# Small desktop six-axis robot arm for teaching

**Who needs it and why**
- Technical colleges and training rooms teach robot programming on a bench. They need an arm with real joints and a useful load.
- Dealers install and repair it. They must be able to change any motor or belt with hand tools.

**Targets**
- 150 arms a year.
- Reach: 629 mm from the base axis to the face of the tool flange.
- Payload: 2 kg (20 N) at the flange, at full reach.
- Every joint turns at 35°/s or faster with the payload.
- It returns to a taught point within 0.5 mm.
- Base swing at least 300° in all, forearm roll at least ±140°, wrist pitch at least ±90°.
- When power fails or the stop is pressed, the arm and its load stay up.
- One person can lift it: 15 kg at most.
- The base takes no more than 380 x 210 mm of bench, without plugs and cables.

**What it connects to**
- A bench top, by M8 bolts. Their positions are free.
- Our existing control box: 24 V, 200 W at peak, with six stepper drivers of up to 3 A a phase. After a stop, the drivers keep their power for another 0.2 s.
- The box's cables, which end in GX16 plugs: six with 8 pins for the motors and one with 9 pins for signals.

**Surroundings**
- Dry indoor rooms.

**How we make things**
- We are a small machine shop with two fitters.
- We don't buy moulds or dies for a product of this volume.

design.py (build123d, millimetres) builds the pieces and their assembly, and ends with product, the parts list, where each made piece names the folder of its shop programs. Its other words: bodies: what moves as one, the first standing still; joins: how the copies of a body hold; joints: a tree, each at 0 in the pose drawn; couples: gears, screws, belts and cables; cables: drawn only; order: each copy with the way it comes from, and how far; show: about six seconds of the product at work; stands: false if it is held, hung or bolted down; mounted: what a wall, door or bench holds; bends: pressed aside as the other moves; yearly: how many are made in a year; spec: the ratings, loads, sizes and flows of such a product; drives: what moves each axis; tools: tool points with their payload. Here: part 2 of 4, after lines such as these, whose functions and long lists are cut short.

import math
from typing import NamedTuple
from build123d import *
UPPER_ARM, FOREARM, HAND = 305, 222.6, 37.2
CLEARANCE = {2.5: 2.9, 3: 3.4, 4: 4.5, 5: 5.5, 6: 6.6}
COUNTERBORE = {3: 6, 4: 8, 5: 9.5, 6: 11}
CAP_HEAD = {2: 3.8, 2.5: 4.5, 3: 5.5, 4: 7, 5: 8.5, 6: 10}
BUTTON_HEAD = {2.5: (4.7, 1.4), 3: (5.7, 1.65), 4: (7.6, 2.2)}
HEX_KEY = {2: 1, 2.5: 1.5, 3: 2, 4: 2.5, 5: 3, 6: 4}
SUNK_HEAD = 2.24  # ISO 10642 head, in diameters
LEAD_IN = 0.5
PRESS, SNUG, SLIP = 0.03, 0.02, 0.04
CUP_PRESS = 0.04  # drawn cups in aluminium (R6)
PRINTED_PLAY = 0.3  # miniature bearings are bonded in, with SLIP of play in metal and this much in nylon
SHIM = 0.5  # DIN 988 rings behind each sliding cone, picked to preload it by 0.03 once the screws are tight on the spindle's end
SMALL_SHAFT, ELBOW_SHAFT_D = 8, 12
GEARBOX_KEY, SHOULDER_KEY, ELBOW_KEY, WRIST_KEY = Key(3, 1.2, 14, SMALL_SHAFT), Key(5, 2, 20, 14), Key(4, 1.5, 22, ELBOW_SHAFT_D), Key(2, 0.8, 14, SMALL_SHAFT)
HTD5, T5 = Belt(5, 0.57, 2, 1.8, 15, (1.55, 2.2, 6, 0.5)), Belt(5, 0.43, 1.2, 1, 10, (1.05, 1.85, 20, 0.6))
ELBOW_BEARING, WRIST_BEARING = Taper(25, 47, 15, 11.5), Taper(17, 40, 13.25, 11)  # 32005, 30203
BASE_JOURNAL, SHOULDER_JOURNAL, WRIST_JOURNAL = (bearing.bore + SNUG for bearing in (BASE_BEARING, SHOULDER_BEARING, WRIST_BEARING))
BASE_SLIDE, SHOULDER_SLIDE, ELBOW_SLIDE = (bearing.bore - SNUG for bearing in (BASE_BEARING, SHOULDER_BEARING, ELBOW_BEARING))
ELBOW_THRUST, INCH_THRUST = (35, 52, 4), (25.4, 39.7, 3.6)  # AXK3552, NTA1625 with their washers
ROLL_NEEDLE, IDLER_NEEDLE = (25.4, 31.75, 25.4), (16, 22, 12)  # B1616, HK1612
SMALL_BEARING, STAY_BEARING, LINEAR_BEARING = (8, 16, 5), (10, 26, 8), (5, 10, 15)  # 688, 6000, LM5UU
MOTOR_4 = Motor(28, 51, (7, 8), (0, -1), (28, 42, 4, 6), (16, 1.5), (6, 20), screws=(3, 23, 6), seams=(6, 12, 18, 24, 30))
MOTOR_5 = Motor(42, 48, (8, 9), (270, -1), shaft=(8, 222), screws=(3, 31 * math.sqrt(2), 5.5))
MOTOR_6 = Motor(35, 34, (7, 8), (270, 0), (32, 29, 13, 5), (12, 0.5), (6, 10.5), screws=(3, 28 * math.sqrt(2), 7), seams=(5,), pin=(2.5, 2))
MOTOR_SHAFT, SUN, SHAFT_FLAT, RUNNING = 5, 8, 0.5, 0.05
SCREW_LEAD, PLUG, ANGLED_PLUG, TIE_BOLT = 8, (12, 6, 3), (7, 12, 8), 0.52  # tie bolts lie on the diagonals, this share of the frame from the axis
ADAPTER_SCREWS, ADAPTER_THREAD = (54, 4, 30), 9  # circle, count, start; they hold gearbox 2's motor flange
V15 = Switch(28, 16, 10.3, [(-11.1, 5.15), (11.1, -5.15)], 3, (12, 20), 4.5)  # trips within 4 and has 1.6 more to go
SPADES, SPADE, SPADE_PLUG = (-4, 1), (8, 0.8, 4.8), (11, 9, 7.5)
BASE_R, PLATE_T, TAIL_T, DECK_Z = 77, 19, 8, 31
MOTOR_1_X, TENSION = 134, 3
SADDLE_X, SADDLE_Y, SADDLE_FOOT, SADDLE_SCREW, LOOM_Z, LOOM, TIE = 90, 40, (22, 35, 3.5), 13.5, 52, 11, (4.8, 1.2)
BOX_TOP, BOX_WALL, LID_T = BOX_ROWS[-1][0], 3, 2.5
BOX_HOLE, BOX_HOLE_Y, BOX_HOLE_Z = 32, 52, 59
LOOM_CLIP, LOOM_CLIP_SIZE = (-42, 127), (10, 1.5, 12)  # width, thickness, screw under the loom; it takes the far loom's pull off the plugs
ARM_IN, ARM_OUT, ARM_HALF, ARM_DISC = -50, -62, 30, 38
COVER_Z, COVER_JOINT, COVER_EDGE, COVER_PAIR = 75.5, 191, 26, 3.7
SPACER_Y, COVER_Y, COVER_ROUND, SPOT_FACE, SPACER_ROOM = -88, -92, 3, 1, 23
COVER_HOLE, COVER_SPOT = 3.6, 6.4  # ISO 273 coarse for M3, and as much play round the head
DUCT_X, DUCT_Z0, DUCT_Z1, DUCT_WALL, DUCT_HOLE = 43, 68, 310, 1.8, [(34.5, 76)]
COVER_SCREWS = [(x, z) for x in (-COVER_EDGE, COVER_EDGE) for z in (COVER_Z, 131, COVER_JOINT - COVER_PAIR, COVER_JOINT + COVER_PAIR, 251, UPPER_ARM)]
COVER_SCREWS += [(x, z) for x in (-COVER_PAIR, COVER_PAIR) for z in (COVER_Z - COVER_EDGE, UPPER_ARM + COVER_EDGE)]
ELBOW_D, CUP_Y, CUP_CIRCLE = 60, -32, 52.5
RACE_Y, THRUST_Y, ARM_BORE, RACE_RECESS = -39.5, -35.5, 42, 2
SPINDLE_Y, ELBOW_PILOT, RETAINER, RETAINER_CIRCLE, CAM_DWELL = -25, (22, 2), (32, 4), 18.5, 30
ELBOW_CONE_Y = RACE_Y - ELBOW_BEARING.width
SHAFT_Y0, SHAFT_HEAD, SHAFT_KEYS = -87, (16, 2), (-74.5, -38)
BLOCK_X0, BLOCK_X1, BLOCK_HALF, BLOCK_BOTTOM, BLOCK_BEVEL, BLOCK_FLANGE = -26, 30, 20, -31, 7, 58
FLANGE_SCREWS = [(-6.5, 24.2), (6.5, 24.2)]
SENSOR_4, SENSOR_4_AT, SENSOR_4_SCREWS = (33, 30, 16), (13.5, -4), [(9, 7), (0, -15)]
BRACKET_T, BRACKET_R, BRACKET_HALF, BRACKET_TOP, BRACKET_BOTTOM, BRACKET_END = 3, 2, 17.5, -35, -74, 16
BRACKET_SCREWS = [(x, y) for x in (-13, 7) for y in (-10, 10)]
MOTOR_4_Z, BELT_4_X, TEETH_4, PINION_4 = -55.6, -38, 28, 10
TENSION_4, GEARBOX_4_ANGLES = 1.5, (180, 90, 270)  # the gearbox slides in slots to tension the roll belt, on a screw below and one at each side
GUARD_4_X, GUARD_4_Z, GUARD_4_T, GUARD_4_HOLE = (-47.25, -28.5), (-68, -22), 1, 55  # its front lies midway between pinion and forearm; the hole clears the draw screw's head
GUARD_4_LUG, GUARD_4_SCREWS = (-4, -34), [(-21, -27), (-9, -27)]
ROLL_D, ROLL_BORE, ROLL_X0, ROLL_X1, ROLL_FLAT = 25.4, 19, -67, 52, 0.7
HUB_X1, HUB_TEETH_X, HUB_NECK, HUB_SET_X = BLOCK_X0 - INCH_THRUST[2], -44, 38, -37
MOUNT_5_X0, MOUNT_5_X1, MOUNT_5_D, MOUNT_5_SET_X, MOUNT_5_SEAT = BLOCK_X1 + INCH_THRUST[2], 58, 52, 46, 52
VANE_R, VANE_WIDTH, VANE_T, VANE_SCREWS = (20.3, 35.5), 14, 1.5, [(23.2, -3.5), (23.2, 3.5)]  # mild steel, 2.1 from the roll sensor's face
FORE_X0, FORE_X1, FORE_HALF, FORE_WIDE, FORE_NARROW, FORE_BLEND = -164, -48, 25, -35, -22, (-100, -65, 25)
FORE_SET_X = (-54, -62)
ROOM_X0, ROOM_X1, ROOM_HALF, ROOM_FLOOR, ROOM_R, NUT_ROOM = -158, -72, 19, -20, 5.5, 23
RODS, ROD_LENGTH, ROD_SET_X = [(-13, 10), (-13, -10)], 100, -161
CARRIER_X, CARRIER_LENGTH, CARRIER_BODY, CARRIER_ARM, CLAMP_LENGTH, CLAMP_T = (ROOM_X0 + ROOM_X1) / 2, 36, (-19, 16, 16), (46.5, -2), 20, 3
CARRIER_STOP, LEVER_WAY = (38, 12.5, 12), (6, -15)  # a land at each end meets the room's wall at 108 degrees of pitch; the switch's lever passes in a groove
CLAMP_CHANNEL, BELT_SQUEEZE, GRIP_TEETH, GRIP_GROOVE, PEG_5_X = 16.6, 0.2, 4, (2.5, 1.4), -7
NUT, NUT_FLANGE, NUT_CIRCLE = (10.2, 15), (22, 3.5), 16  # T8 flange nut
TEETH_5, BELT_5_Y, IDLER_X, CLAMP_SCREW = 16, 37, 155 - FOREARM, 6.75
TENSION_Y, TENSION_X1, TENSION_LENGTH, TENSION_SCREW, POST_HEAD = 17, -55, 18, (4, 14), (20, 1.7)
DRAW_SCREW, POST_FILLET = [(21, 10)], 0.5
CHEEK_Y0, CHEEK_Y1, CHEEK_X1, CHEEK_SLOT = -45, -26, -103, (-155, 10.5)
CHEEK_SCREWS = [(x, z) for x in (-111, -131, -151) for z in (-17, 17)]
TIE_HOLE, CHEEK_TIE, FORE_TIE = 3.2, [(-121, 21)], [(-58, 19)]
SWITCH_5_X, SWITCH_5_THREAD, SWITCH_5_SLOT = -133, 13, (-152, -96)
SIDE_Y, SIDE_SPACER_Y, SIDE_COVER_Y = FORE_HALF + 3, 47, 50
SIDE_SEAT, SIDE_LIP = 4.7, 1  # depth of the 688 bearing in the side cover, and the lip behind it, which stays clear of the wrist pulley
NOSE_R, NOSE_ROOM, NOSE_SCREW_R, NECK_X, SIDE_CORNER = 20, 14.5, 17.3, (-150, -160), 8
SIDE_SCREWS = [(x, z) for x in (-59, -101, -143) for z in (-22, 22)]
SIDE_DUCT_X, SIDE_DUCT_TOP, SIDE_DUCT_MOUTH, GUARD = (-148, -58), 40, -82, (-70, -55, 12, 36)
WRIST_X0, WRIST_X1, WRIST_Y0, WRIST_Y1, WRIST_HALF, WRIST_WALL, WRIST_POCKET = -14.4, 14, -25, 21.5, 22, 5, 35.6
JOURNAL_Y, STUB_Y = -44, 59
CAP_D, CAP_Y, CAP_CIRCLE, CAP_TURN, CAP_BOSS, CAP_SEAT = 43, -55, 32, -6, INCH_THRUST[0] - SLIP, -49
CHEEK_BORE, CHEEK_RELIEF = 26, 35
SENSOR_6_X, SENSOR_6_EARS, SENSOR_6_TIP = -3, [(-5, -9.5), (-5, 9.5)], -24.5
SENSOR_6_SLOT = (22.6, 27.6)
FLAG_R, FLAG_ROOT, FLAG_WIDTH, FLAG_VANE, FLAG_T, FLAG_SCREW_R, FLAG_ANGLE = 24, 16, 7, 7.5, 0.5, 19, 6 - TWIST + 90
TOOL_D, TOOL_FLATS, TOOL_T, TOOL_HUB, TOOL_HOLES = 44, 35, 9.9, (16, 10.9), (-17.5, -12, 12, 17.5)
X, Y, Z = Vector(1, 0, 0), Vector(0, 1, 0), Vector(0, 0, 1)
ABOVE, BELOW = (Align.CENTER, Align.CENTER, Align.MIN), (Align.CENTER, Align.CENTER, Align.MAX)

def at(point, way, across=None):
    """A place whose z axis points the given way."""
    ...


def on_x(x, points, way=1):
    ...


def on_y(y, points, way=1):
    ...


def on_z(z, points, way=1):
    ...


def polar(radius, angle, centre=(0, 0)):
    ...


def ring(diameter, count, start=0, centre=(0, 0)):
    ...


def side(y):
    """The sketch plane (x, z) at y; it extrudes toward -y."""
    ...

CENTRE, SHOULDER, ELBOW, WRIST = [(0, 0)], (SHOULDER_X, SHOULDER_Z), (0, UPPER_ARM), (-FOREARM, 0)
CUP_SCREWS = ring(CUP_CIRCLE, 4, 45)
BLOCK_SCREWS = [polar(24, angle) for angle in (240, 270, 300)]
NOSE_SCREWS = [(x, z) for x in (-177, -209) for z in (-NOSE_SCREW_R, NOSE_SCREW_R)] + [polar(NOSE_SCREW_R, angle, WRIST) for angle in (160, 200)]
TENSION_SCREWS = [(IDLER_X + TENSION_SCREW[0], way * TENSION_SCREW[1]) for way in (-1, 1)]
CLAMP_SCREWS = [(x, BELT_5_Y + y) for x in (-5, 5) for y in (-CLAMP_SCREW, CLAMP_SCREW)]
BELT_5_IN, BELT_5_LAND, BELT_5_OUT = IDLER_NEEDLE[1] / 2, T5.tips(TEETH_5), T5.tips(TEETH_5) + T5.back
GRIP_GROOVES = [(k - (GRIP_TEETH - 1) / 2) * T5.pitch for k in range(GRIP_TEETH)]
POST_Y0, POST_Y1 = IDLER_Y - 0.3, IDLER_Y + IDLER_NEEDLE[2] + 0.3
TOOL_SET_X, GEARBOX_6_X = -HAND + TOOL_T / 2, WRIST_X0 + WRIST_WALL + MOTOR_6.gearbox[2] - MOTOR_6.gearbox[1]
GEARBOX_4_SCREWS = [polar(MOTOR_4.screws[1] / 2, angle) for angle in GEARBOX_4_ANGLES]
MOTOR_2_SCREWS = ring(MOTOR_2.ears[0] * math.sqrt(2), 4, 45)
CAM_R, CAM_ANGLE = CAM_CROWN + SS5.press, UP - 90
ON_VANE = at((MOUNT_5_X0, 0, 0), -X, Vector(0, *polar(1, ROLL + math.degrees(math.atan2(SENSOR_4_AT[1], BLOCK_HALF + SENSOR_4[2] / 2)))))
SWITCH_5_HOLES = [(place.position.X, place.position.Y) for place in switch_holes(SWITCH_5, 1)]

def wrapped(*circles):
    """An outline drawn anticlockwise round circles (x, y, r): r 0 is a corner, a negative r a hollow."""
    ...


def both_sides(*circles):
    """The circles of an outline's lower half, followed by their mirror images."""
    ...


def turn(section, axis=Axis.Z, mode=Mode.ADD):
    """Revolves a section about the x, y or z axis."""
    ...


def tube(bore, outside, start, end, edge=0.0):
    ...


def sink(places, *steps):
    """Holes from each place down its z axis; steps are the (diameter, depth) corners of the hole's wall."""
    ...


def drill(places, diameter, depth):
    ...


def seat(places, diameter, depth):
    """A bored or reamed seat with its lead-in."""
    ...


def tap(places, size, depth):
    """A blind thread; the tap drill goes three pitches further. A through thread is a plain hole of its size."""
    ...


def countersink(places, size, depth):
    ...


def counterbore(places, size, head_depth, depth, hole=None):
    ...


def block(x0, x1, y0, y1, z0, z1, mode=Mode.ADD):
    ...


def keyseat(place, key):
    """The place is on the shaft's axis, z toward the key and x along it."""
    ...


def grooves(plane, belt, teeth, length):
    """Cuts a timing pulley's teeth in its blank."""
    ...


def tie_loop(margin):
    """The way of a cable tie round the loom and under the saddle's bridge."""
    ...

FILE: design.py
def cover_outline():
    return wrapped((0, COVER_Z, ARM_HALF), (30, 56, 0), (DUCT_X - 2, DUCT_Z0, 2), (DUCT_X - 2, DUCT_Z1, 2), (30, 321, 0), (*ELBOW, ARM_HALF))


def arm_spacer(z0, z1):
    """The wall round the elbow belt, between two heights, with the loom's duct behind it."""
    high = ARM_OUT - SPACER_Y
    with BuildPart() as spacer:
        extrude(side(ARM_OUT) * cover_outline(), high, dir=-Y)
        extrude(side(ARM_OUT) * wrapped((0, COVER_Z, SPACER_ROOM), (*ELBOW, SPACER_ROOM)), high, dir=-Y, mode=Mode.SUBTRACT)
        duct = [(ARM_HALF - 0.7, COVER_Z), (20, COVER_Z - 30), (DUCT_X - DUCT_WALL, COVER_Z - 30), (DUCT_X - DUCT_WALL, UPPER_ARM + 30), (20, UPPER_ARM + 30), (ARM_HALF - 0.7, UPPER_ARM)]
        with BuildSketch(side(ARM_OUT - DUCT_WALL)):
            Polygon(*duct, align=None)
            add(wrapped((0, COVER_Z, ARM_HALF - 0.7), (*ELBOW, ARM_HALF - 0.7)), mode=Mode.SUBTRACT)
        extrude(amount=high, mode=Mode.SUBTRACT)
        drill(on_y(ARM_OUT, COVER_SCREWS), CLEARANCE[3], high)
        block(-DUCT_X, 2 * DUCT_X, SPACER_Y - 1, ARM_OUT + 1, z0, z1, Mode.INTERSECT)
    return spacer.part


def make_lower_spacer():
    return arm_spacer(0, COVER_JOINT - 0.15)


def make_upper_spacer():
    return arm_spacer(COVER_JOINT + 0.15, 2 * UPPER_ARM)


def make_arm_cover():
    thick = SPACER_Y - COVER_Y
    with BuildPart() as cover:
        extrude(side(SPACER_Y) * wrapped((0, COVER_Z, ARM_HALF), (*ELBOW, ARM_HALF)), thick, dir=-Y)
        fillet(cover.edges().group_by(Axis.Y)[0], COVER_ROUND)
        with BuildSketch(side(SPACER_Y)):
            add(cover_outline())
            Rectangle(2 * (ARM_HALF - 8), 4 * UPPER_ARM, mode=Mode.SUBTRACT)
            Rectangle(ARM_HALF, 4 * UPPER_ARM, align=(Align.MAX, Align.CENTER), mode=Mode.SUBTRACT)
        extrude(amount=thick / 2)
        sink(on_y(COVER_Y, COVER_SCREWS, -1), (COVER_SPOT, 0), (COVER_SPOT, SPOT_FACE), (COVER_HOLE, SPOT_FACE), (COVER_HOLE, thick))
        drill(on_y(COVER_Y, DUCT_HOLE, -1), 4.5, thick)
    return cover.part


# ================================================================ elbow
ELBOW_CUP = [((ELBOW_BEARING.outside - PRESS) / 2, ARM_IN, 0.3), (ELBOW_D / 2, ARM_IN, 0.3), (ELBOW_D / 2, CUP_Y, 0.3), (ELBOW_THRUST[1] / 2 + 0.2, CUP_Y, 0.3),
             (ELBOW_THRUST[1] / 2 + 0.2, THRUST_Y), (20, THRUST_Y), (20, RACE_Y), ((ELBOW_BEARING.outside - PRESS) / 2, RACE_Y)]


def make_elbow_cup():
    with BuildPart() as cup:
        turn(ELBOW_CUP, Axis.Y)
        tap(on_y(ARM_IN, CUP_SCREWS, -1), 3, 9)
    return cup.part


THRUST_FACE = THRUST_Y + ELBOW_THRUST[2]
JOURNAL_END, PILOT_END = ELBOW_CONE_Y - SHIM, SPINDLE_Y + ELBOW_PILOT[1]
ELBOW_SPINDLE = [(ELBOW_SHAFT_D / 2, JOURNAL_END, 0.3), (ELBOW_SLIDE / 2, JOURNAL_END, LEAD_IN), (ELBOW_SLIDE / 2, THRUST_Y), ((ELBOW_THRUST[0] - SLIP) / 2, THRUST_Y, LEAD_IN),
                 ((ELBOW_THRUST[0] - SLIP) / 2, THRUST_FACE), (ELBOW_D / 2, THRUST_FACE, 0.3), (ELBOW_D / 2, SPINDLE_Y, 0.3), ((ELBOW_PILOT[0] - SLIP) / 2, SPINDLE_Y),
                 ((ELBOW_PILOT[0] - SLIP) / 2, PILOT_END, LEAD_IN), (ELBOW_SHAFT_D / 2, PILOT_END, LEAD_IN)]


def make_elbow_spindle():
    with BuildPart() as spindle:
        turn(ELBOW_SPINDLE, Axis.Y)
        block(-ELBOW_KEY.width / 2, ELBOW_KEY.width / 2, JOURNAL_END, 0, 0, ELBOW_KEY.way, Mode.SUBTRACT)
        tap(on_y(JOURNAL_END, ring(RETAINER_CIRCLE, 4, 45), -1), 3, 7)
        countersink(on_y(THRUST_FACE, BLOCK_SCREWS, -1), 4, SPINDLE_Y - THRUST_FACE)
        drill(on_y(SPINDLE_Y, FLANGE_SCREWS), 3, SPINDLE_Y - THRUST_FACE)
    return spindle.part


def make_elbow_retainer():
    """Its rim is the home switch's cam: a lobe with a ramp on each side."""
    base, thick = RETAINER[0] / 2, RETAINER[1]
    lobe = [(*polar(CAM_R - 1, angle), 1) for angle in (CAM_ANGLE, CAM_ANGLE + CAM_DWELL / 2, CAM_ANGLE + CAM_DWELL)]
    with BuildPart() as retainer:
        extrude(side(0) * wrapped((0, 0, base), *lobe), thick, dir=-Y)
        drill(on_y(0, CENTRE), ELBOW_SHAFT_D + 0.5, thick)
        drill(on_y(0, ring(RETAINER_CIRCLE, 4, 45)), CLEARANCE[3], thick)
    return retainer.part


# Pressed into the spindle up to its head, which the elbow block then shuts in.
ELBOW_SHAFT = [(0, SHAFT_Y0), (ELBOW_SHAFT_D / 2, SHAFT_Y0, LEAD_IN), (ELBOW_SHAFT_D / 2, JOURNAL_END - 1), ((ELBOW_SHAFT_D + SNUG) / 2, JOURNAL_END),
               ((ELBOW_SHAFT_D + SNUG) / 2, PILOT_END), (SHAFT_HEAD[0] / 2, PILOT_END), (SHAFT_HEAD[0] / 2, PILOT_END + SHAFT_HEAD[1], LEAD_IN), (0, PILOT_END + SHAFT_HEAD[1])]
ELBOW_KEYS = [at((0, y, 0), Z, Y) for y in SHAFT_KEYS]


def make_elbow_shaft():
    with BuildPart() as shaft:
        turn(ELBOW_SHAFT, Axis.Y)
        for place in ELBOW_KEYS:
            keyseat(place, ELBOW_KEY)
    return shaft.part


def make_elbow_block():
    length = BLOCK_X1 - BLOCK_X0
    with BuildPart() as elbow:
        block(BLOCK_X0, BLOCK_X1, -BLOCK_HALF, BLOCK_HALF, BLOCK_BOTTOM, BLOCK_HALF)
        chamfer(elbow.edges().filter_by(Axis.X).group_by(Axis.Z)[-1].sort_by(Axis.Y)[-1], BLOCK_BEVEL)
        turn(tube(0, BLOCK_FLANGE, SPINDLE_Y, -BLOCK_HALF), Axis.Y)
        seat(on_x(BLOCK_X1, CENTRE), ROLL_NEEDLE[1] - CUP_PRESS, length)
        seat(on_x(BLOCK_X0, CENTRE, -1), ROLL_NEEDLE[1] - CUP_PRESS, 1)
        seat(on_y(SPINDLE_Y, CENTRE, -1), ELBOW_PILOT[0], ELBOW_PILOT[1] + SHAFT_HEAD[1] + 0.2)
        tap(on_y(SPINDLE_Y, BLOCK_SCREWS, -1), 4, 7)
        countersink(on_y(-BLOCK_HALF, FLANGE_SCREWS), 3, -BLOCK_HALF - SPINDLE_Y)
        drill(on_y(BLOCK_HALF, SENSOR_4_SCREWS[:1]), 3, BLOCK_HALF / 2)
        tap(on_y(BLOCK_HALF, SENSOR_4_SCREWS[1:]), 3, 5)
        tap(on_y(BLOCK_HALF, GUARD_4_SCREWS), 3, 6)
        tap(on_z(BLOCK_BOTTOM, BRACKET_SCREWS, -1), 3, 6)
    return elbow.part


def motor_4_slots():
    """For the gearbox's pilot and screws, about its axis; x is up."""
    with BuildSketch() as slots:
        SlotCenterToCenter(2 * TENSION_4, MOTOR_4.pilot[0] + 0.2)
        with Locations(*GEARBOX_4_SCREWS):
            SlotCenterToCenter(2 * TENSION_4, CLEARANCE[3])
    return slots.sketch


def make_motor_4_bracket():
    inner, outer = BRACKET_R, BRACKET_R + BRACKET_T
    with BuildPart() as bracket:
        with BuildSketch(Plane.XZ) as section:
            Polygon((BLOCK_X0, BRACKET_BOTTOM), (BLOCK_X0 + BRACKET_T, BRACKET_BOTTOM), (BLOCK_X0 + BRACKET_T, BRACKET_TOP - BRACKET_T),
                    (BRACKET_END, BRACKET_TOP - BRACKET_T), (BRACKET_END, BRACKET_TOP), (BLOCK_X0, BRACKET_TOP), align=None)
            fillet(section.vertices().sort_by_distance((BLOCK_X0, BRACKET_TOP, 0))[0], outer)
            fillet(section.vertices().sort_by_distance((BLOCK_X0 + BRACKET_T, BRACKET_TOP - BRACKET_T, 0))[0], inner)
        extrude(amount=BRACKET_HALF, both=True)
        fillet(bracket.edges().filter_by(Axis.X).group_by(Axis.Z)[0] + bracket.edges().filter_by(Axis.Z).group_by(Axis.X)[-1], BRACKET_R)
        extrude(at((BLOCK_X0, 0, MOTOR_4_Z), X, Z) * motor_4_slots(), BRACKET_T, dir=X, mode=Mode.SUBTRACT)
        drill(on_z(BRACKET_TOP, BRACKET_SCREWS), CLEARANCE[3], BRACKET_T)
    return bracket.part


def make_roll_guard():
    """A tray of bent sheet over the roll belt, with a lug on the elbow block's side."""
    (front, end), (bottom, top), thick = GUARD_4_X, GUARD_4_Z, GUARD_4_T
    half, bend = BLOCK_HALF + thick, 2 * thick
    walls = bottom + bend
    with BuildPart() as guard:
        extrude(Pos(0, 0, walls) * wrapped(*both_sides((front + bend, bend - half, bend), (BLOCK_X0, -half, 0))), top - walls, dir=Z)
        extrude(Pos(0, 0, walls) * wrapped(*both_sides((front + bend, bend - half, bend - thick), (BLOCK_X0 + 1, thick - half, 0))), top - walls, dir=Z, mode=Mode.SUBTRACT)
        with BuildSketch(Plane.XZ) as section:
            Polygon((front, bottom), (end, bottom), (end, bottom + thick), (front + thick, bottom + thick), (front + thick, top), (front, top), align=None)
            fillet(section.vertices().sort_by_distance((front, bottom, 0))[0], bend)
            fillet(section.vertices().sort_by_distance((front + thick, bottom + thick, 0))[0], bend - thick)
        extrude(amount=half - bend, both=True)
        block(BLOCK_X0 - 1, GUARD_4_LUG[0], BLOCK_HALF, half, GUARD_4_LUG[1], top)
        drill(on_x(front, CENTRE, -1), GUARD_4_HOLE, thick)
        drill(on_y(half, GUARD_4_SCREWS), CLEARANCE[3], thick)
    return guard.part


# ================================================================ forearm
ROLL_SHAFT = tube(ROLL_BORE, ROLL_D, ROLL_X0, ROLL_X1, LEAD_IN)
ROLL_SEAT = ROLL_D + SLIP  # the ground shaft keeps its size for the needles
ROLL_FLAT_R = ROLL_D / 2 - ROLL_FLAT
ROLL_FLATS = [(FORE_SET_X[1] - 3.5, FORE_SET_X[0] + 3.5), (HUB_SET_X - 3.5, HUB_SET_X + 3.5), (MOUNT_5_SET_X - 3.5, MOUNT_5_SET_X + 3.5)]


def make_roll_shaft():
    with BuildPart() as shaft:
        turn(ROLL_SHAFT, Axis.X)
        for x0, x1 in ROLL_FLATS:
            block(x0, x1, -ROLL_D, ROLL_D, ROLL_FLAT_R, ROLL_D, Mode.SUBTRACT)
    return shaft.part


ROLL_HUB = [(ROLL_SEAT / 2, FORE_X1, LEAD_IN), (HUB_NECK / 2, FORE_X1, 0.3), (HUB_NECK / 2, HUB_TEETH_X), (T5.tips(TEETH_4), HUB_TEETH_X), (T5.tips(TEETH_4), HUB_X1), (ROLL_SEAT / 2, HUB_X1, LEAD_IN)]


def make_roll_hub():
    with BuildPart() as hub:
        turn(ROLL_HUB, Axis.X)
        grooves(Plane.YZ.offset(HUB_TEETH_X), T5, TEETH_4, HUB_X1 - HUB_TEETH_X)
        drill(on_z(T5.tips(TEETH_4), [(HUB_SET_X, 0)]), 5, T5.tips(TEETH_4))
    return hub.part


MOTOR_5_MOUNT = [(ROLL_SEAT / 2, MOUNT_5_X0, LEAD_IN), (MOUNT_5_D / 2, MOUNT_5_X0, LEAD_IN), (MOUNT_5_D / 2, MOUNT_5_X1, LEAD_IN),
                 (MOTOR_5.pilot[0] / 2, MOUNT_5_X1, LEAD_IN), (MOTOR_5.pilot[0] / 2, ROLL_X1 + 1), (ROLL_SEAT / 2, ROLL_X1 + 1)]


def make_motor_5_mount():
    with BuildPart() as mount:
        turn(MOTOR_5_MOUNT, Axis.X)
        counterbore(on_x(MOUNT_5_X0, ring(MOTOR_5.screws[1], 4, 45), -1), 3, MOUNT_5_SEAT - MOUNT_5_X0, MOUNT_5_X1 - MOUNT_5_X0)
        drill(on_z(MOUNT_5_D / 2, [(MOUNT_5_SET_X, 0)]) + on_y(MOUNT_5_D / 2, [(MOUNT_5_SET_X, 0)]), 4, MOUNT_5_D / 2)
        tap([ON_VANE * place for place in on_z(0, VANE_SCREWS)], 2.5, 5.5)
    return mount.part


def make_roll_vane():
    inner, outer = VANE_R
    with BuildPart() as vane:
        with BuildSketch():
            with Locations(((inner + outer) / 2, 0)):
                RectangleRounded(outer - inner, VANE_WIDTH, 1)
        extrude(amount=VANE_T)
        drill(on_z(VANE_T, VANE_SCREWS), CLEARANCE[2.5], VANE_T)
    return vane.part


def switch_5_holes(points):
    """The heads of the pitch switch's screws pass through the slot's lower wall and clamp the switch to its upper one."""
    plain = FORE_HALF - SWITCH_5_THREAD
    drill(on_z(-FORE_HALF, points, -1), CAP_HEAD[3] + 0.3, FORE_HALF)
    sink(on_z(FORE_HALF, points), (CLEARANCE[3], 0), (CLEARANCE[3], plain), (3, plain), (3, FORE_HALF))


def make_forearm_housing():
    crest, trough, blend = FORE_BLEND
    corner = 4
    outline = wrapped((FORE_X0, FORE_WIDE, 0), (crest, FORE_WIDE + blend, blend), (trough, FORE_NARROW - blend, -blend), (FORE_X1 - corner, FORE_NARROW + corner, corner),
                      (FORE_X1, FORE_HALF, 0), (FORE_X0, FORE_HALF, 0))
    with BuildPart() as housing:
        extrude(outline, FORE_HALF, both=True)
        with BuildSketch(side(FORE_HALF)):
            with Locations(((ROOM_X0 + ROOM_X1) / 2, 0)):
                RectangleRounded(ROOM_X1 - ROOM_X0, 2 * ROOM_HALF, ROOM_R)
        extrude(amount=FORE_HALF - ROOM_FLOOR, mode=Mode.SUBTRACT)
        with BuildSketch(side(FORE_HALF)):
            with Locations(((ROOM_X0 + TENSION_X1) / 2, 0)):
                RectangleRounded(TENSION_X1 - ROOM_X0, 2 * ROOM_HALF, ROOM_R)
        extrude(amount=FORE_HALF - TENSION_Y, mode=Mode.SUBTRACT)
        with BuildSketch(side(ROOM_FLOOR)):
            with Locations((sum(SWITCH_5_SLOT) / 2, 0)):
                RectangleRounded(SWITCH_5_SLOT[1] - SWITCH_5_SLOT[0], CHEEK_SLOT[1], 3.2)
        extrude(amount=ROOM_FLOOR - FORE_WIDE, mode=Mode.SUBTRACT)
        seat(on_x(FORE_X1, CENTRE), ROLL_SEAT, FORE_X1 - ROLL_X0)
        drill(on_x(FORE_X1, CENTRE), NUT_ROOM, FORE_X1 - ROOM_X1)
        drill(on_x(FORE_X0, CENTRE, -1), 13, ROOM_X0 - FORE_X0)
        seat(on_x(FORE_X0, CENTRE, -1), SMALL_BEARING[1] + SLIP, SMALL_BEARING[2])
        drill(on_x(FORE_X0, RODS, -1), LINEAR_BEARING[0], FORE_X1 - FORE_X0)
        drill(on_z(FORE_HALF, [(x, 0) for x in FORE_SET_X]), 4, FORE_HALF)
        for y, z in RODS:
            drill(on_z(math.copysign(FORE_HALF, z), [(ROD_SET_X, y)], math.copysign(1, z)), 3, FORE_HALF - abs(z))
        tap(on_y(FORE_WIDE, CHEEK_SCREWS, -1), 4, 11.2)
        tap(on_y(FORE_HALF, SIDE_SCREWS), 2.5, 6.5)
        tap(on_y(TENSION_Y, TENSION_SCREWS), 3, 5)
        drill(on_x(FORE_X1, DRAW_SCREW), CLEARANCE[3], FORE_X1 - TENSION_X1)
        drill(on_y(FORE_NARROW, FORE_TIE, -1), TIE_HOLE, 5)
        switch_5_holes(SWITCH_5_HOLES[:1])
    return housing.part


WRIST_CUP_Y = WRIST_Y0 - WRIST_BEARING.width


def make_bearing_arm():
    end, slot = CHEEK_SLOT
    with BuildPart() as cheek:
        extrude(side(CHEEK_Y1) * wrapped((*WRIST, FORE_HALF), (CHEEK_X1, -FORE_HALF, 0), (CHEEK_X1, FORE_HALF, 0)), CHEEK_Y1 - CHEEK_Y0, dir=-Y)
        block(FORE_X0, CHEEK_X1, FORE_WIDE, CHEEK_Y1, -FORE_HALF, FORE_HALF, Mode.SUBTRACT)
        with BuildSketch(side(FORE_WIDE)):
            with Locations((CHEEK_X1, 0)):
                RectangleRounded(2 * (CHEEK_X1 - end), slot, 2.2)
        extrude(amount=FORE_WIDE - CHEEK_Y0, mode=Mode.SUBTRACT)
        drill(on_y(CHEEK_Y1, [WRIST]), CHEEK_BORE, CHEEK_Y1 - CHEEK_Y0)
        drill(on_y(CHEEK_Y1, [WRIST]), CHEEK_RELIEF, CHEEK_Y1 - WRIST_CUP_Y + 1.5)
        seat(on_y(CHEEK_Y1, [WRIST]), WRIST_BEARING.outside - PRESS, CHEEK_Y1 - WRIST_CUP_Y)
        countersink(on_y(CHEEK_Y0, CHEEK_SCREWS, -1), 4, FORE_WIDE - CHEEK_Y0)
        drill(on_y(CHEEK_Y0, CHEEK_TIE, -1), TIE_HOLE, FORE_WIDE - CHEEK_Y0)
        switch_5_holes(SWITCH_5_HOLES[1:])
    return cheek.part


def make_carrier():
    """Its bushes stand 21 apart, so that each takes 146 N of the belt's offset pull at the rated torque (LM5UU: 167 dynamic, 206 static)."""
    y0, y1, half = CARRIER_BODY
    end, under = CARRIER_ARM
    over_stops, stop_y, stop_half = CARRIER_STOP
    corner, nook, half_length = 3, 8.5, CARRIER_LENGTH / 2
    outline = wrapped((y0 + corner, corner - half, corner), (y1 - corner, corner - half, corner), (y1 + nook, under - nook, -nook), (end, under, 0), (end, BELT_5_LAND, 0),
                      (y1 + nook, BELT_5_LAND + nook, -nook), (y1 - corner, half - corner, corner), (y0 + corner, half - corner, corner))
    with BuildPart() as carrier:
        extrude(Plane.YZ * outline, half_length, both=True)
        for x0, x1 in ((-half_length, -CLAMP_LENGTH / 2), (CLAMP_LENGTH / 2, half_length)):
            block(x0, x1, y1, end, -half, half, Mode.SUBTRACT)
        block(-over_stops / 2, over_stops / 2, stop_y, y1, -stop_half, stop_half)
        block(-half_length, half_length, y0, LEVER_WAY[1], -LEVER_WAY[0] / 2, LEVER_WAY[0] / 2, Mode.SUBTRACT)
        drill(on_x(half_length, CENTRE), NUT[0] + 0.1, CARRIER_LENGTH)
        seat(on_x(half_length, RODS), LINEAR_BEARING[1] + SLIP, CARRIER_LENGTH)
        seat(on_x(-half_length, RODS, -1), LINEAR_BEARING[1] + SLIP, 1)
        tap(on_x(half_length, ring(NUT_CIRCLE, 4, 45)), 3, 7.5)
        with BuildSketch(Plane.XY.offset(BELT_5_LAND)):
            with Locations(*[(x, BELT_5_Y) for x in GRIP_GROOVES]):
                SlotCenterToCenter(T5.width, GRIP_GROOVE[0], rotation=90)
        extrude(amount=-GRIP_GROOVE[1], mode=Mode.SUBTRACT)
        tap(on_z(BELT_5_LAND, CLAMP_SCREWS), 2.5, 6)
        tap(on_y(LEVER_WAY[1], [(PEG_5_X, 0)], -1), 3, 6.5)
    return carrier.part


CLAMP_GAP = T5.back - BELT_SQUEEZE


def make_belt_clamp():
    """A bridge that holds the belt's teeth in the carrier's grooves; its two ledges stand on the carrier."""
    with BuildPart() as clamp:
        Box(CLAMP_LENGTH, 2 * (CARRIER_ARM[0] - BELT_5_Y), CLAMP_GAP + CLAMP_T, align=ABOVE)
        Box(CLAMP_LENGTH, CLAMP_CHANNEL, CLAMP_GAP, align=ABOVE, mode=Mode.SUBTRACT)
        drill(on_z(CLAMP_GAP + CLAMP_T, [(x, y - BELT_5_Y) for x, y in CLAMP_SCREWS]), CLEARANCE[2.5], CLAMP_T)
    return clamp.part


def make_tension_block():
    thick = FORE_HALF - TENSION_Y
    with BuildPart() as tension:
        with BuildSketch(side(FORE_HALF)):
            RectangleRounded(TENSION_LENGTH, 2 * ROOM_HALF - 0.2, ROOM_R)
            with Locations(*[(x - IDLER_X, z) for x, z in TENSION_SCREWS]):
                SlotCenterToCenter(TENSION, CLEARANCE[3], mode=Mode.SUBTRACT)
        extrude(amount=thick)
        turn(tube(0, TENSION_LENGTH - 1, FORE_HALF, POST_Y0), Axis.Y)
        tap(on_y(POST_Y0, CENTRE), 4, 7.5)
        tap(on_x(TENSION_LENGTH / 2, DRAW_SCREW), 3, 8)
    return tension.part


POST_TRACK = POST_Y1 - POST_Y0
POST_TOP = POST_TRACK + POST_HEAD[1]
IDLER_POST = [(CLEARANCE[4] / 2, 0), (IDLER_NEEDLE[0] / 2, 0, LEAD_IN), (IDLER_NEEDLE[0] / 2, POST_TRACK), (POST_HEAD[0] / 2, POST_TRACK), (POST_HEAD[0] / 2, POST_TOP, 0.3),
              (CLEARANCE[4] / 2, POST_TOP, (SUNK_HEAD * 4 - CLEARANCE[4]) / 2)]


def make_idler_post():
    with BuildPart() as post:
        turn(IDLER_POST, Axis.Y)
        under_head = [e for e in post.edges().filter_by(GeomType.CIRCLE) if abs(e.radius - IDLER_NEEDLE[0] / 2) < 0.01]
        fillet(max(under_head, key=lambda e: e.arc_center.Y), POST_FILLET)
    return post.part


def side_outline():
    wide, narrow = NECK_X
    return wrapped(*both_sides((*WRIST, NOSE_R), (narrow, -NOSE_R - SIDE_CORNER, -SIDE_CORNER), (wide + 2, SIDE_CORNER - FORE_HALF, SIDE_CORNER), (FORE_X1 - SIDE_CORNER, SIDE_CORNER - FORE_HALF, SIDE_CORNER)))


def side_window(front):
    """The room for carrier and idler, from the given circles back."""
    return wrapped(*both_sides(*front, (NECK_X[0], 3 - ROOM_HALF, 3), (FORE_X1 - 3 - ROOM_R, ROOM_R - ROOM_HALF, ROOM_R)))


def make_side_plate():
    thick = SIDE_Y - FORE_HALF
    with BuildPart() as plate:
        extrude(side(SIDE_Y) * side_outline(), thick, dir=-Y)
        extrude(side(SIDE_Y) * side_window([]), thick, dir=-Y, mode=Mode.SUBTRACT)
        drill(on_y(SIDE_Y, [WRIST]), 20, thick)
        drill(on_y(SIDE_Y, SIDE_SCREWS), CLEARANCE[2.5], thick)
        drill(on_y(SIDE_Y, NOSE_SCREWS), 2.5, thick)
    return plate.part

def make_side_spacer():
    high = SIDE_SPACER_Y - SIDE_Y
    x0, x1 = SIDE_DUCT_X
    with BuildPart() as spacer:
        extrude(side(SIDE_SPACER_Y) * side_outline(), high, dir=-Y)
        extrude(side(SIDE_SPACER_Y) * wrapped((x0, FORE_HALF - 2, 0), (x1, FORE_HALF - 2, 0), (x1 - 6, SIDE_DUCT_TOP - 4, 4), (x0 + 6, SIDE_DUCT_TOP - 4, 4)), high, dir=-Y)
        extrude(side(SIDE_SPACER_Y) * side_window([(*WRIST, NOSE_ROOM), (NECK_X[1], -NOSE_ROOM - 4, -4)]), high, dir=-Y, mode=Mode.SUBTRACT)
        block(*GUARD[:3], SIDE_Y + DUCT_WALL, FORE_HALF + 0.4, GUARD[3])
        block(GUARD[0], x1 - 5, GUARD[2] + DUCT_WALL, SIDE_Y, FORE_HALF + 2.4, GUARD[3], Mode.SUBTRACT)
        block(x0 - 1, x1 - 5, SIDE_Y + DUCT_WALL, SIDE_SPACER_Y - DUCT_WALL, FORE_HALF + 1, SIDE_DUCT_TOP - DUCT_WALL, Mode.SUBTRACT)
        block(SIDE_DUCT_MOUTH, x1 - 5, SIDE_Y, SIDE_SPACER_Y - 5, FORE_HALF + 2.4, SIDE_DUCT_TOP, Mode.SUBTRACT)
        drill(on_y(SIDE_SPACER_Y, SIDE_SCREWS + NOSE_SCREWS), CLEARANCE[2.5], high)
    return spacer.part


def make_side_cover():
    thick, outside, boss = SIDE_COVER_Y - SIDE_SPACER_Y, SMALL_BEARING[1], SIDE_SEAT + SIDE_LIP
    with BuildPart() as cover:
        extrude(side(SIDE_COVER_Y) * side_outline(), thick, dir=-Y)
        fillet(cover.edges().group_by(Axis.Y)[-1], 0.8)
        with Locations(*on_y(SIDE_COVER_Y, [WRIST])):
            Cylinder(outside / 2 + 4, boss, align=BELOW)
        drill(on_y(SIDE_COVER_Y, [WRIST]), 13, boss)
        seat(on_y(SIDE_COVER_Y, [WRIST]), outside + PRINTED_PLAY, SIDE_SEAT)
        drill(on_y(SIDE_COVER_Y, SIDE_SCREWS + NOSE_SCREWS), CLEARANCE[2.5], thick)
    return cover.part


# ================================================================ wrist
WRIST_BLANK_D = 54
WRIST_HOUSING = [(0, JOURNAL_Y), (WRIST_JOURNAL / 2, JOURNAL_Y, LEAD_IN), (WRIST_JOURNAL / 2, WRIST_Y0), (WRIST_BLANK_D / 2, WRIST_Y0),
                 (WRIST_BLANK_D / 2, WRIST_Y1), (SMALL_SHAFT / 2, WRIST_Y1), (SMALL_SHAFT / 2, STUB_Y, LEAD_IN), (0, STUB_Y)]
WRIST_KEYSEAT = at((0, BELT_5_Y - 1, 0), Z, Y)


def make_wrist_housing():
    with BuildPart() as housing:
        turn(WRIST_HOUSING, Axis.Y)
        block(WRIST_X0, WRIST_X1, JOURNAL_Y - 1, STUB_Y + 1, -WRIST_HALF, WRIST_HALF, Mode.INTERSECT)
        with BuildSketch(Plane.YZ.offset(WRIST_X0 + WRIST_WALL)):
            RectangleRounded(WRIST_POCKET, WRIST_POCKET, 3.2)
        extrude(amount=WRIST_X1 - WRIST_X0, mode=Mode.SUBTRACT)
        seat(on_x(WRIST_X0 + WRIST_WALL, CENTRE), MOTOR_6.gearbox[0], WRIST_WALL)
        drill(on_x(WRIST_X0, ring(MOTOR_6.screws[1], 4, 45), -1), CLEARANCE[3], WRIST_WALL)
        tap(on_y(JOURNAL_Y, CENTRE, -1), 6, 13)
        drill(on_z(WRIST_HALF, SENSOR_6_EARS), 2.5, WRIST_HALF - WRIST_POCKET / 2)
        keyseat(WRIST_KEYSEAT, WRIST_KEY)
    return housing.part


CAP_RIM = CHEEK_Y0 - 0.5
WRIST_CAP = [(COUNTERBORE[6] / 2, CAP_Y), (CAP_D / 2, CAP_Y, 1), (CAP_D / 2, CAP_RIM), (INCH_THRUST[1] / 2 + 0.25, CAP_RIM), (INCH_THRUST[1] / 2 + 0.25, CAP_SEAT),
             (CAP_BOSS / 2, CAP_SEAT), (CAP_BOSS / 2, JOURNAL_Y + 2, LEAD_IN), ((WRIST_JOURNAL + SLIP) / 2, JOURNAL_Y + 2, 0.3), ((WRIST_JOURNAL + SLIP) / 2, JOURNAL_Y),
             (CLEARANCE[6] / 2, JOURNAL_Y), (CLEARANCE[6] / 2, CAP_SEAT), (COUNTERBORE[6] / 2, CAP_SEAT)]


def make_wrist_cap():
    with BuildPart() as cap:
        turn(WRIST_CAP, Axis.Y)
        drill(on_y(CAP_Y, ring(CAP_CIRCLE, 6, CAP_TURN), -1), 4, CAP_SEAT - CAP_Y)
    return cap.part


TOOL_FLANGE = [(MOTOR_6.shaft[0] / 2, 0, 0.3), (TOOL_D / 2, 0, LEAD_IN), (TOOL_D / 2, TOOL_T), (TOOL_HUB[0] / 2, TOOL_T), (TOOL_HUB[0] / 2, TOOL_HUB[1], LEAD_IN),
               (MOTOR_6.shaft[0] / 2, TOOL_HUB[1], 0.3)]


def make_tool_flange():
    with BuildPart() as flange:
        turn(TOOL_FLANGE, Axis.X)
        block(-1, TOOL_D, -TOOL_D, TOOL_D, -TOOL_FLATS / 2, TOOL_FLATS / 2, Mode.INTERSECT)
        drill(on_x(0, [(y, 0) for y in TOOL_HOLES], -1), 3, TOOL_T)
        sink(on_z(-TOOL_FLATS / 2, [(TOOL_T / 2, 0)], -1), (CLEARANCE[4], 0), (CLEARANCE[4], 7), (4, 7), (4, TOOL_FLATS / 2))
        tap(on_x(TOOL_T, [polar(FLAG_SCREW_R, FLAG_ANGLE)]), 2.5, 5.5)
    return flange.part


def make_tool_flag():
    """Lies on the back of the flange, along x; its vane breaks the tool sensor's beam."""
    inner = FLAG_R - FLAG_T
    with BuildPart() as flag:
        with BuildSketch(Plane.XZ) as section:
            Polygon((FLAG_ROOT, 0), (FLAG_R, 0), (FLAG_R, FLAG_VANE), (inner, FLAG_VANE), (inner, FLAG_T), (FLAG_ROOT, FLAG_T), align=None)
            fillet(section.vertices().sort_by_distance((FLAG_R, 0, 0))[0], 2 * FLAG_T)
            fillet(section.vertices().sort_by_distance((inner, FLAG_T, 0))[0], FLAG_T)
        extrude(amount=FLAG_WIDTH / 2, both=True)
        fillet(flag.edges().filter_by(Axis.X).group_by(Axis.Z)[-1] + flag.edges().filter_by(Axis.Z).group_by(Axis.X)[0], 2 * FLAG_T)
        drill(on_z(FLAG_T, [(FLAG_SCREW_R, 0)]), CLEARANCE[2.5], FLAG_T)
    return flag.part


# ================================================================ bought parts
def hex_socket(size, top, depth):
    with BuildSketch(Plane.XY.offset(top)) as socket:
        RegularPolygon(size / 2, 6, major_radius=False)
    extrude(socket.sketch, -depth, mode=Mode.SUBTRACT)


def shank(size, length):
    return [(0, -length), (size / 2, -length, 0.12 * size)]


def cap_screw(size, length):
    """ISO 4762."""
    with BuildPart() as screw:
        turn([*shank(size, length), (size / 2, 0), (CAP_HEAD[size] / 2, 0), (CAP_HEAD[size] / 2, size, size / 10), (0, size)])
        hex_socket(HEX_KEY[size] + 0.5, size, 0.55 * size)
    return screw.part


def sunk_screw(size, length):
    """ISO 10642."""
    head = SUNK_HEAD * size / 2
    with BuildPart() as screw:
        turn([*shank(size, length), (size / 2, size / 2 - head), (head, 0), (0, 0)])
        hex_socket(HEX_KEY[size], 0, 0.45 * size)
    return screw.part


def button_screw(size, length):
    """ISO 7380."""
    head, high = BUTTON_HEAD[size]
    with BuildPart() as screw:
        turn([*shank(size, length), (size / 2, 0), (head / 2, 0), (head / 2, 0.15 * high), (0.42 * head, 0.55 * high), (0.25 * head, high), (0, high)])
        hex_socket(HEX_KEY[size], high, 0.7 * high)
    return screw.part


def hex_screw(size, length, flats, high):
    """ISO 4017."""
    with BuildPart() as screw:
        with BuildSketch():
            RegularPolygon(flats / 2, 6, major_radius=False)
        extrude(amount=high)
        turn([*shank(size, length), (size / 2, 0), (0, 0)])
    return screw.part


def set_screw(size, length):
    """ISO 4026."""
    with BuildPart() as screw:
        turn([*shank(size, length), (size / 2, 0), (0, 0)])
        hex_socket(size / 2, 0, 1.9)
    return screw.part


def dog_screw(size, length, dog, dog_length):
    """ISO 4028."""
    with BuildPart() as screw:
        turn([(0, -length), (dog / 2, -length, 0.1), (dog / 2, dog_length - length), (size / 2, dog_length - length, 0.12 * size), (size / 2, 0), (0, 0)])
        hex_socket(size / 2, 0, 1.9)
    return screw.part


def sleeve(bore, outside, start, end, edge=0.0):
    """Washers, spacers, inserts, pins, rods and plain rings."""
    with BuildPart() as piece:
        turn(tube(bore, outside, start, end, edge))
    return piece.part


def parallel_key(key):
    """DIN 6885 A, lying in its seat."""
    with BuildPart() as feather:
        with BuildSketch(Plane.XY.offset(key.floor)):
            SlotOverall(key.length, key.width)
        extrude(amount=key.width)
    return feather.part


def raceway(bearing):
    """The cup's track: its radius at the cone's back face and at the cup's."""
    depth = (bearing.outside - bearing.bore) / 2
    return bearing.outside / 2 - 0.13 * depth, bearing.outside / 2 - 0.36 * depth


def taper_cup(bearing):
    """The cone's back face is on z = 0, the cup's on z = width."""
    wide, narrow = raceway(bearing)
    start = bearing.width - bearing.cup
    with BuildPart() as cup:
        turn([(wide, start), (bearing.outside / 2, start, 0.3), (bearing.outside / 2, bearing.width, 0.8), (narrow, bearing.width)])
    return cup.part


def taper_cone(bearing):
    # The inner ring with its rollers and cage as one body
    wide, narrow = raceway(bearing)
    start, rib, end = bearing.width - bearing.cup, bearing.bore / 2 + (bearing.outside - bearing.bore) / 5, bearing.width - 1
    track = narrow + (wide - narrow) / bearing.cup
    with BuildPart() as cone:
        turn([(bearing.bore / 2, 0, 0.8), (rib, 0), (rib, start - 0.5), (wide - 0.02, start), (track - 0.02, end), (bearing.bore / 2, end, 0.3)])
    return cone.part


def thrust_cage(bore, outside, width):
    # The fixed washer of a needle thrust bearing and the needle cage as one body
    with BuildPart() as cage:
        turn(tube(bore + 0.1, outside, 0, 0.25 * width))
        turn(tube(bore + 0.1, outside - 0.6, 0.25 * width, 0.75 * width))
    return cage.part


def thrust_washer(bore, outside, width):
    return sleeve(bore, outside, 0.75 * width, width)


def ball_rings(bore, outside, width):
    track = bore + (outside - bore) / 3
    return sleeve(bore, track, 0, width), sleeve(track + 0.04, outside, 0, width, 0.3)


def timing_pulley(belt, teeth, bore, hub, hub_length, flange, set_screw_at, key=None):
    """The belt's middle is on z = 0 and the hub above it; the keyway lies along x, the set screw along y."""
    tips, half = belt.tips(teeth), belt.face / 2
    with BuildPart() as pulley:
        turn([(bore / 2, -half - 1), (flange / 2, -half - 1), (flange / 2, -half), (tips, -half), (tips, half), (flange / 2, half), (flange / 2, half + 1),
              (hub / 2, half + 1), (hub / 2, half + 1 + hub_length, 0.3), (bore / 2, half + 1 + hub_length, 0.3)])
        grooves(Plane.XY.offset(-half), belt, teeth, belt.face)
        if key:
            block(0, key.way, -key.width / 2, key.width / 2, -half - 1, half + 1 + hub_length, Mode.SUBTRACT)
        drill(on_y(flange, [(0, set_screw_at)]), 3, flange)
    return pulley.part


def timing_belt(belt, first, second, centres, back=None):
    # An endless belt round two wheels of these radii on the x axis; its teeth are drawn on the free runs only
    outer = back or (first + belt.back, second + belt.back)
    lands = [r - belt.back for r in outer]
    lean = (lands[0] - lands[1]) / centres
    run = centres * math.sqrt(1 - lean**2)
    start, end = (math.sqrt(2 * r * belt.tooth) + belt.pitch / 2 for r in lands)
    with BuildPart() as band:
        with BuildSketch():
            add(wrapped((0, 0, outer[0]), (centres, 0, outer[1])))
            add(wrapped((0, 0, lands[0]), (centres, 0, lands[1])), mode=Mode.SUBTRACT)
            for way in (1, -1):
                heading = Rot(0, 0, -way * math.degrees(math.asin(lean)))
                with Locations(*[heading * Pos(start + k * belt.pitch, way * (lands[0] - belt.tooth / 2 + 0.1)) for k in range(int((run - start - end) / belt.pitch) + 1)]):
                    Rectangle(0.4 * belt.pitch, belt.tooth + 0.2)
            if second < lands[1]:
                with Locations((centres, 0)):
                    add(Face(Wire.make_circle(outer[1] - 0.1), [Wire.make_circle(second)]) & (Pos(outer[1], 0) * Face.make_rect(2 * outer[1], 2 * outer[1])))
        extrude(amount=belt.width / 2, both=True)
    return band.part


# A motor's origin is the middle of its gearbox's face (or its own, without one); the shaft points along z.
def motor_faces(motor):
    front = -motor.gearbox[1]
    return front, front - motor.bells[0], front - motor.length + motor.bells[1], front - motor.length


def square_body(size, corner, z0, z1):
    with BuildSketch(Plane.XY.offset(z0)) as section:
        Rectangle(size, size)
        chamfer(section.vertices(), corner)
    extrude(section.sketch, z1 - z0)


def bolt_heads(places, diameter):
    """The sunk heads of a bought unit's own screws."""
    with Locations(*places):
        Cylinder(diameter / 2 + 0.3, 0.3, align=BELOW, mode=Mode.SUBTRACT)
        Cylinder(diameter / 2, 0.3, align=BELOW)
    for place in places:
        with BuildSketch(place) as socket:
            RegularPolygon(diameter / 4, 6)
        extrude(socket.sketch, -1.2, mode=Mode.SUBTRACT)


def lead_socket(motor):
    """Where a motor's lead leaves its plug, along z."""
    (angle, way), (proud, _, length) = motor.socket, ANGLED_PLUG
    middle = motor_faces(motor)[3] + length / 2
    return Rot(0, 0, angle) * (at(((motor.frame + proud) / 2, 0, middle + way * length / 2), Z * way) if way else at((motor.frame / 2 + PLUG[2], 0, middle), X))


def motor_case(motor, *parts):
    """The named parts of a stepper's case, as one: its "front" bell, lamination "stack" and "rear" bell."""
    front, stack_top, stack_end, back = motor_faces(motor)
    corner = 2 if motor.ears else motor.frame / 11
    with BuildPart() as case:
        if "front" in parts:
            square_body(motor.frame, corner, stack_top, front)
            if not motor.gearbox[0]:
                turn(tube(0, motor.pilot[0], 0, motor.pilot[1]))
                drill(on_z(0, ring(motor.screws[1], 4, 45)), motor.screws[0], motor.screws[2])
        if "stack" in parts:
            square_body(motor.frame, corner if motor.ears else motor.frame / 6.5, stack_end, stack_top)
            turn(tube(0, 0.6 * motor.frame, stack_end, stack_top), mode=Mode.SUBTRACT)
        if "rear" in parts:
            square_body(motor.frame, corner, back, stack_end)
            if not motor.brake:
                turn(tube(0, 0.7 * motor.frame, back + 1.5, back + 5), mode=Mode.SUBTRACT)
            bolt_heads(on_z(back, ring(2 * TIE_BOLT * motor.frame, 4, 32 if motor.ears else 45), -1), min(motor.frame / 8, 5))
            with Locations(lead_socket(motor)):
                Box(*(ANGLED_PLUG if motor.socket[1] else PLUG), align=BELOW)
        if motor.ears:
            square, thick, flute, pilot, high = motor.ears
            with BuildSketch(Plane.XY.offset(back)) as flutes:
                with Locations(*[Rot(0, 0, 90 * k) * Pos(square / 2 + flute, square / 2 + flute) for k in range(4)]):
                    RectangleRounded(4 * flute, 4 * flute, flute)
            extrude(flutes.sketch, motor.length - thick, mode=Mode.SUBTRACT)
            if "front" in parts:
                turn(tube(0, pilot, front, front + high))
                drill(on_z(front, MOTOR_2_SCREWS), CLEARANCE[5], thick)
        journal = MOTOR_SHAFT if motor.gearbox[0] else motor.shaft[0]
        turn(tube(0, journal + RUNNING, back + (0 if motor.tail or motor.brake else 2), front + motor.pilot[1]), mode=Mode.SUBTRACT)
    return case.part


def motor_rotor(motor):
    # Shaft and core, with the sun pinion or the lead screw in front and the brake disc behind
    front, stack_top, stack_end, back = motor_faces(motor)
    with BuildPart() as rotor:
        turn(tube(0, 0.6 * motor.frame - 0.4, stack_end + 0.1, stack_top - 0.1))
        end = back - sum(motor.brake[1:]) + 4 if motor.brake else back - motor.tail if motor.tail else back + 2.5
        if motor.gearbox[0]:
            turn(tube(0, MOTOR_SHAFT, end, front + motor.gearbox[2]))
            turn(tube(0, SUN, front + motor.gearbox[2] - 1, front + motor.gearbox[2] + 5))
        else:
            turn(tube(0, motor.shaft[0], end, motor.shaft[1], LEAD_IN))
        if motor.brake:
            turn(tube(0, 0.75 * motor.brake[0], back - motor.brake[2] - 6, back - motor.brake[2] - 3))
    return rotor.part


def motor_encoder(motor):
    # 512 pulses a turn: a housing under the brake, or a ring-shaped board in the rear bell
    back = motor_faces(motor)[3]
    if motor.brake:
        return sleeve(MOTOR_SHAFT + 1, motor.brake[0] - 3, back - motor.brake[2], back)
    return sleeve(motor.shaft[0] + 1, 0.7 * motor.frame, back + 1.5, back + 3.1)


def motor_brake(motor):
    diameter, length, under = motor.brake
    top = motor_faces(motor)[3] - under
    with BuildPart() as brake:
        turn(tube(8, diameter, top - length, top, 0.6))
        turn(tube(0, 0.75 * diameter + 1, top - 6.1, top - 2.9), mode=Mode.SUBTRACT)
    return brake.part


def gearbox_case(motor, *parts):
    """The named parts of a planetary gearbox's case, as one: motor "flange", "ring" gear and front "cap"."""
    diameter, length, flange, cap = motor.gearbox
    size, circle, depth = motor.screws
    with BuildPart() as case:
        if "flange" in parts:
            square_body(motor.frame, motor.frame / 11 if circle < diameter else 2, -length, flange - length)
            turn(tube(0, SUN + 2, -length, flange - length), mode=Mode.SUBTRACT)
            if motor.ears:
                seat(on_z(-length, CENTRE, -1), motor.ears[3], motor.ears[4] + 0.4)
                drill(on_z(flange - length, MOTOR_2_SCREWS), 5, flange)
                countersink(on_z(-length, ring(*ADAPTER_SCREWS), -1), 3, flange)
                bolt_heads([Rot(0, 0, 90 * k) * place for k in range(4) for place in on_x(motor.frame / 2, [(y, flange / 2 - length) for y in (-16, 16)])], 3.5)
            elif motor.key:
                bolt_heads(on_z(flange - length, ring(diameter + 6, 4, 45)), 4)
        if "ring" in parts:
            turn(tube(0.8 * diameter, diameter, flange - length, -cap))
            if motor.ears:
                drill(on_z(flange - length, ring(*ADAPTER_SCREWS), -1), 3, ADAPTER_THREAD)
        if "cap" in parts:
            turn([(motor.shaft[0] / 2 + RUNNING / 2, -cap), (diameter / 2, -cap), (diameter / 2, 0, LEAD_IN), (motor.pilot[0] / 2, 0),
                  (motor.pilot[0] / 2, motor.pilot[1], 0.3), (motor.shaft[0] / 2 + RUNNING / 2, motor.pilot[1])])
            drill(gearbox_holes(motor), size, depth)
        for seam in motor.seams:
            turn([(diameter / 2 - 0.4, -seam), (diameter / 2 + 0.1, -seam - 0.5), (diameter / 2 + 0.1, 0.5 - seam)], mode=Mode.SUBTRACT)
    return case.part


def gearbox_holes(motor):
    """The tapped holes that a motor is mounted by."""
    diameter, length, flange, _ = motor.gearbox
    circle = motor.screws[1]
    if circle > diameter:
        return on_z(flange - length, ring(circle, 4, 45))
    return on_z(0, ring(circle, 4))


def gearbox_output(motor):
    # Planets without their teeth, carrier and output shaft with its key or flat
    diameter, length, flange, cap = motor.gearbox
    shaft, reach = motor.shaft
    planet = (0.8 * diameter - SUN) / 2 - 0.4
    with BuildPart() as output:
        turn(tube(0, 0.8 * diameter - 2, flange - length + 5.5, -cap - 0.1))
        with Locations(*on_z(flange - length + 0.5, ring(SUN + planet + 0.4, 3))):
            Cylinder(planet / 2, 5, align=ABOVE)
        turn([(0, -cap - 1), (shaft / 2, -cap - 1), (shaft / 2, reach, 0.3), (0, reach)])
        if motor.key:
            width, proud, key, _ = motor.key
            turn(tube(0, shaft + 3, motor.pilot[1] + 0.1, motor.pilot[1] + 1))
            with BuildSketch(Plane.YZ):
                with Locations((0, reach - 2 - key / 2)):
                    SlotOverall(key, width, rotation=90)
            extrude(amount=shaft / 2 + proud)
            drill(on_z(reach, CENTRE), 3, 10)
        else:
            block(-shaft, shaft, shaft / 2 - SHAFT_FLAT, shaft, motor.pilot[1] + 1, reach, Mode.SUBTRACT)
        if motor.pin:
            drill(on_y(shaft / 2 - SHAFT_FLAT, [(0, GEARBOX_6_X - TOOL_SET_X)]), *motor.pin)
    return output.part


def lead_nut():
    """The flange's bearing face is on z = 0, the long end below."""
    with BuildPart() as nut:
        turn(tube(MOTOR_5.shaft[0], NUT[0], NUT_FLANGE[1] + 1.5 - NUT[1], NUT_FLANGE[1] + 1.5))
        turn(tube(NUT[0] - 1, NUT_FLANGE[0], 0, NUT_FLANGE[1]))
        drill(on_z(NUT_FLANGE[1], ring(NUT_CIRCLE, 4, 45)), CLEARANCE[3], NUT_FLANGE[1])
    return nut.part


def switch_body(switch):
    length, high, thick = switch[:3]
    with BuildPart() as body:
        with BuildSketch():
            RectangleRounded(length, high, 1.5)
        extrude(amount=thick / 2, both=True)
        drill(on_z(thick / 2, switch.holes), switch.screw + 0.2, thick)
        if switch.spades:
            for y in SPADES:
                block(-length / 2 - SPADE[0], -length / 2, y - SPADE[1] / 2, y + SPADE[1] / 2, -SPADE[2] / 2, SPADE[2] / 2)
        else:
            for x in (-8, 0, 8):
                block(x - 0.3, x + 0.3, -high / 2 - 3.5, -high / 2, -1.6, 1.6)
    return body.part


def switch_plug():
    """The insulated receptacles on a V-15's two spades."""
    length, wide, thick = SPADE_PLUG
    with BuildPart() as plug:
        with BuildSketch(Plane.YZ.offset(-V15.length / 2)):
            with Locations((sum(SPADES) / 2, 0)):
                RectangleRounded(wide, thick, 1.5)
        extrude(amount=-length)
        for y in SPADES:
            block(-V15.length / 2 - SPADE[0], -V15.length / 2, y - SPADE[1] / 2, y + SPADE[1] / 2, -SPADE[2] / 2, SPADE[2] / 2, Mode.SUBTRACT)
    return plug.part


def switch_lever(switch):
    # Hinged at its root and sprung by the plunger; drawn as a strip that bends
    strip, hump, root, (x, y) = 0.4, 2.6, (3 - switch.length / 2, switch.height / 2), switch.hump
    with BuildPart() as lever:
        with BuildSketch():
            with BuildLine():
                Polyline((root[0], root[1] + strip / 2), (root[0] + 3, root[1] + strip / 2), (x - hump, y - hump - strip / 2))
                ThreePointArc((x - hump, y - hump - strip / 2), (x, y - strip / 2), (x + hump, y - hump - strip / 2))
            trace(line_width=strip)
        extrude(amount=2.2, both=True)
    return lever.part


def roll_sensor():
    length, high, thick = SENSOR_4
    with BuildPart() as sensor:
        with BuildSketch(side(BLOCK_HALF + thick)):
            with Locations(SENSOR_4_AT):
                RectangleRounded(length, high, 1)
        extrude(amount=thick)
        drill(on_y(BLOCK_HALF + thick, SENSOR_4_SCREWS), 3.2, thick)
    return sensor.part


def tool_sensor():
    """A fork whose beam crosses the slot near the prongs' tips."""
    x, z, (low, high), prong, throat = SENSOR_6_X, WRIST_HALF, SENSOR_6_SLOT, 3, SENSOR_6_TIP + 8
    with BuildPart() as sensor:
        block(throat, x, -6.5, 6.5, z, z + 11)
        block(x - 5, x + 1, -12.5, 12.5, z, z + 2.5)
        block(SENSOR_6_TIP, WRIST_X0 - 0.5, -3, 3, low - prong, low)
        block(SENSOR_6_TIP, throat, -3, 3, high, high + prong)
        drill(on_y(6.5, [(x - 4, z + 5.5), (x - 8, z + 5.5)]), 2.4, 13)
        drill(on_z(z + 2.5, SENSOR_6_EARS), 2.7, 2.5)
    return sensor.part


def cable_tie():
    width, thick = TIE
    with BuildPart() as tie:
        extrude(tie_loop(thick) - tie_loop(0), width / 2, both=True)
        with Locations((0, 0, LOOM_Z - DECK_Z + LOOM / 2 + thick / 4)):
            Box(width + 2, 7, 5, align=ABOVE)
    return tie.part


def loom_clip():
    """A P-clip whose foot lies on z = 0 with its hole on the origin; the loom runs along x."""
    width, thick, reach = LOOM_CLIP_SIZE
    with BuildPart() as clip:
        with BuildSketch(Plane.YZ):
            with Locations((reach, LOOM / 2 + thick)):
                Circle(LOOM / 2 + thick)
            with Locations((-width / 2, 0)):
                Rectangle(reach + width / 2, 2 * thick, align=Align.MIN)
            with Locations((reach, LOOM / 2 + thick)):
                Circle(LOOM / 2, mode=Mode.SUBTRACT)
        extrude(amount=width / 2, both=True)
        drill(on_z(2 * thick, CENTRE), CLEARANCE[4], 2 * thick)
    return clip.part


def grommet():
    """The wall's outer face is on z = 0."""
    # Lines a loom's hole in the box
    hole, rim, bore = BOX_HOLE / 2, BOX_HOLE / 2 + 1.5, BOX_HOLE / 2 - 2
    with BuildPart() as lining:
        turn([(bore, 1.2, 0.6), (rim, 1.2, 0.6), (rim, 0), (hole, 0), (hole, -BOX_WALL), (rim, -BOX_WALL), (rim, -BOX_WALL - 1.2, 0.6), (bore, -BOX_WALL - 1.2, 0.6)])
    return lining.part
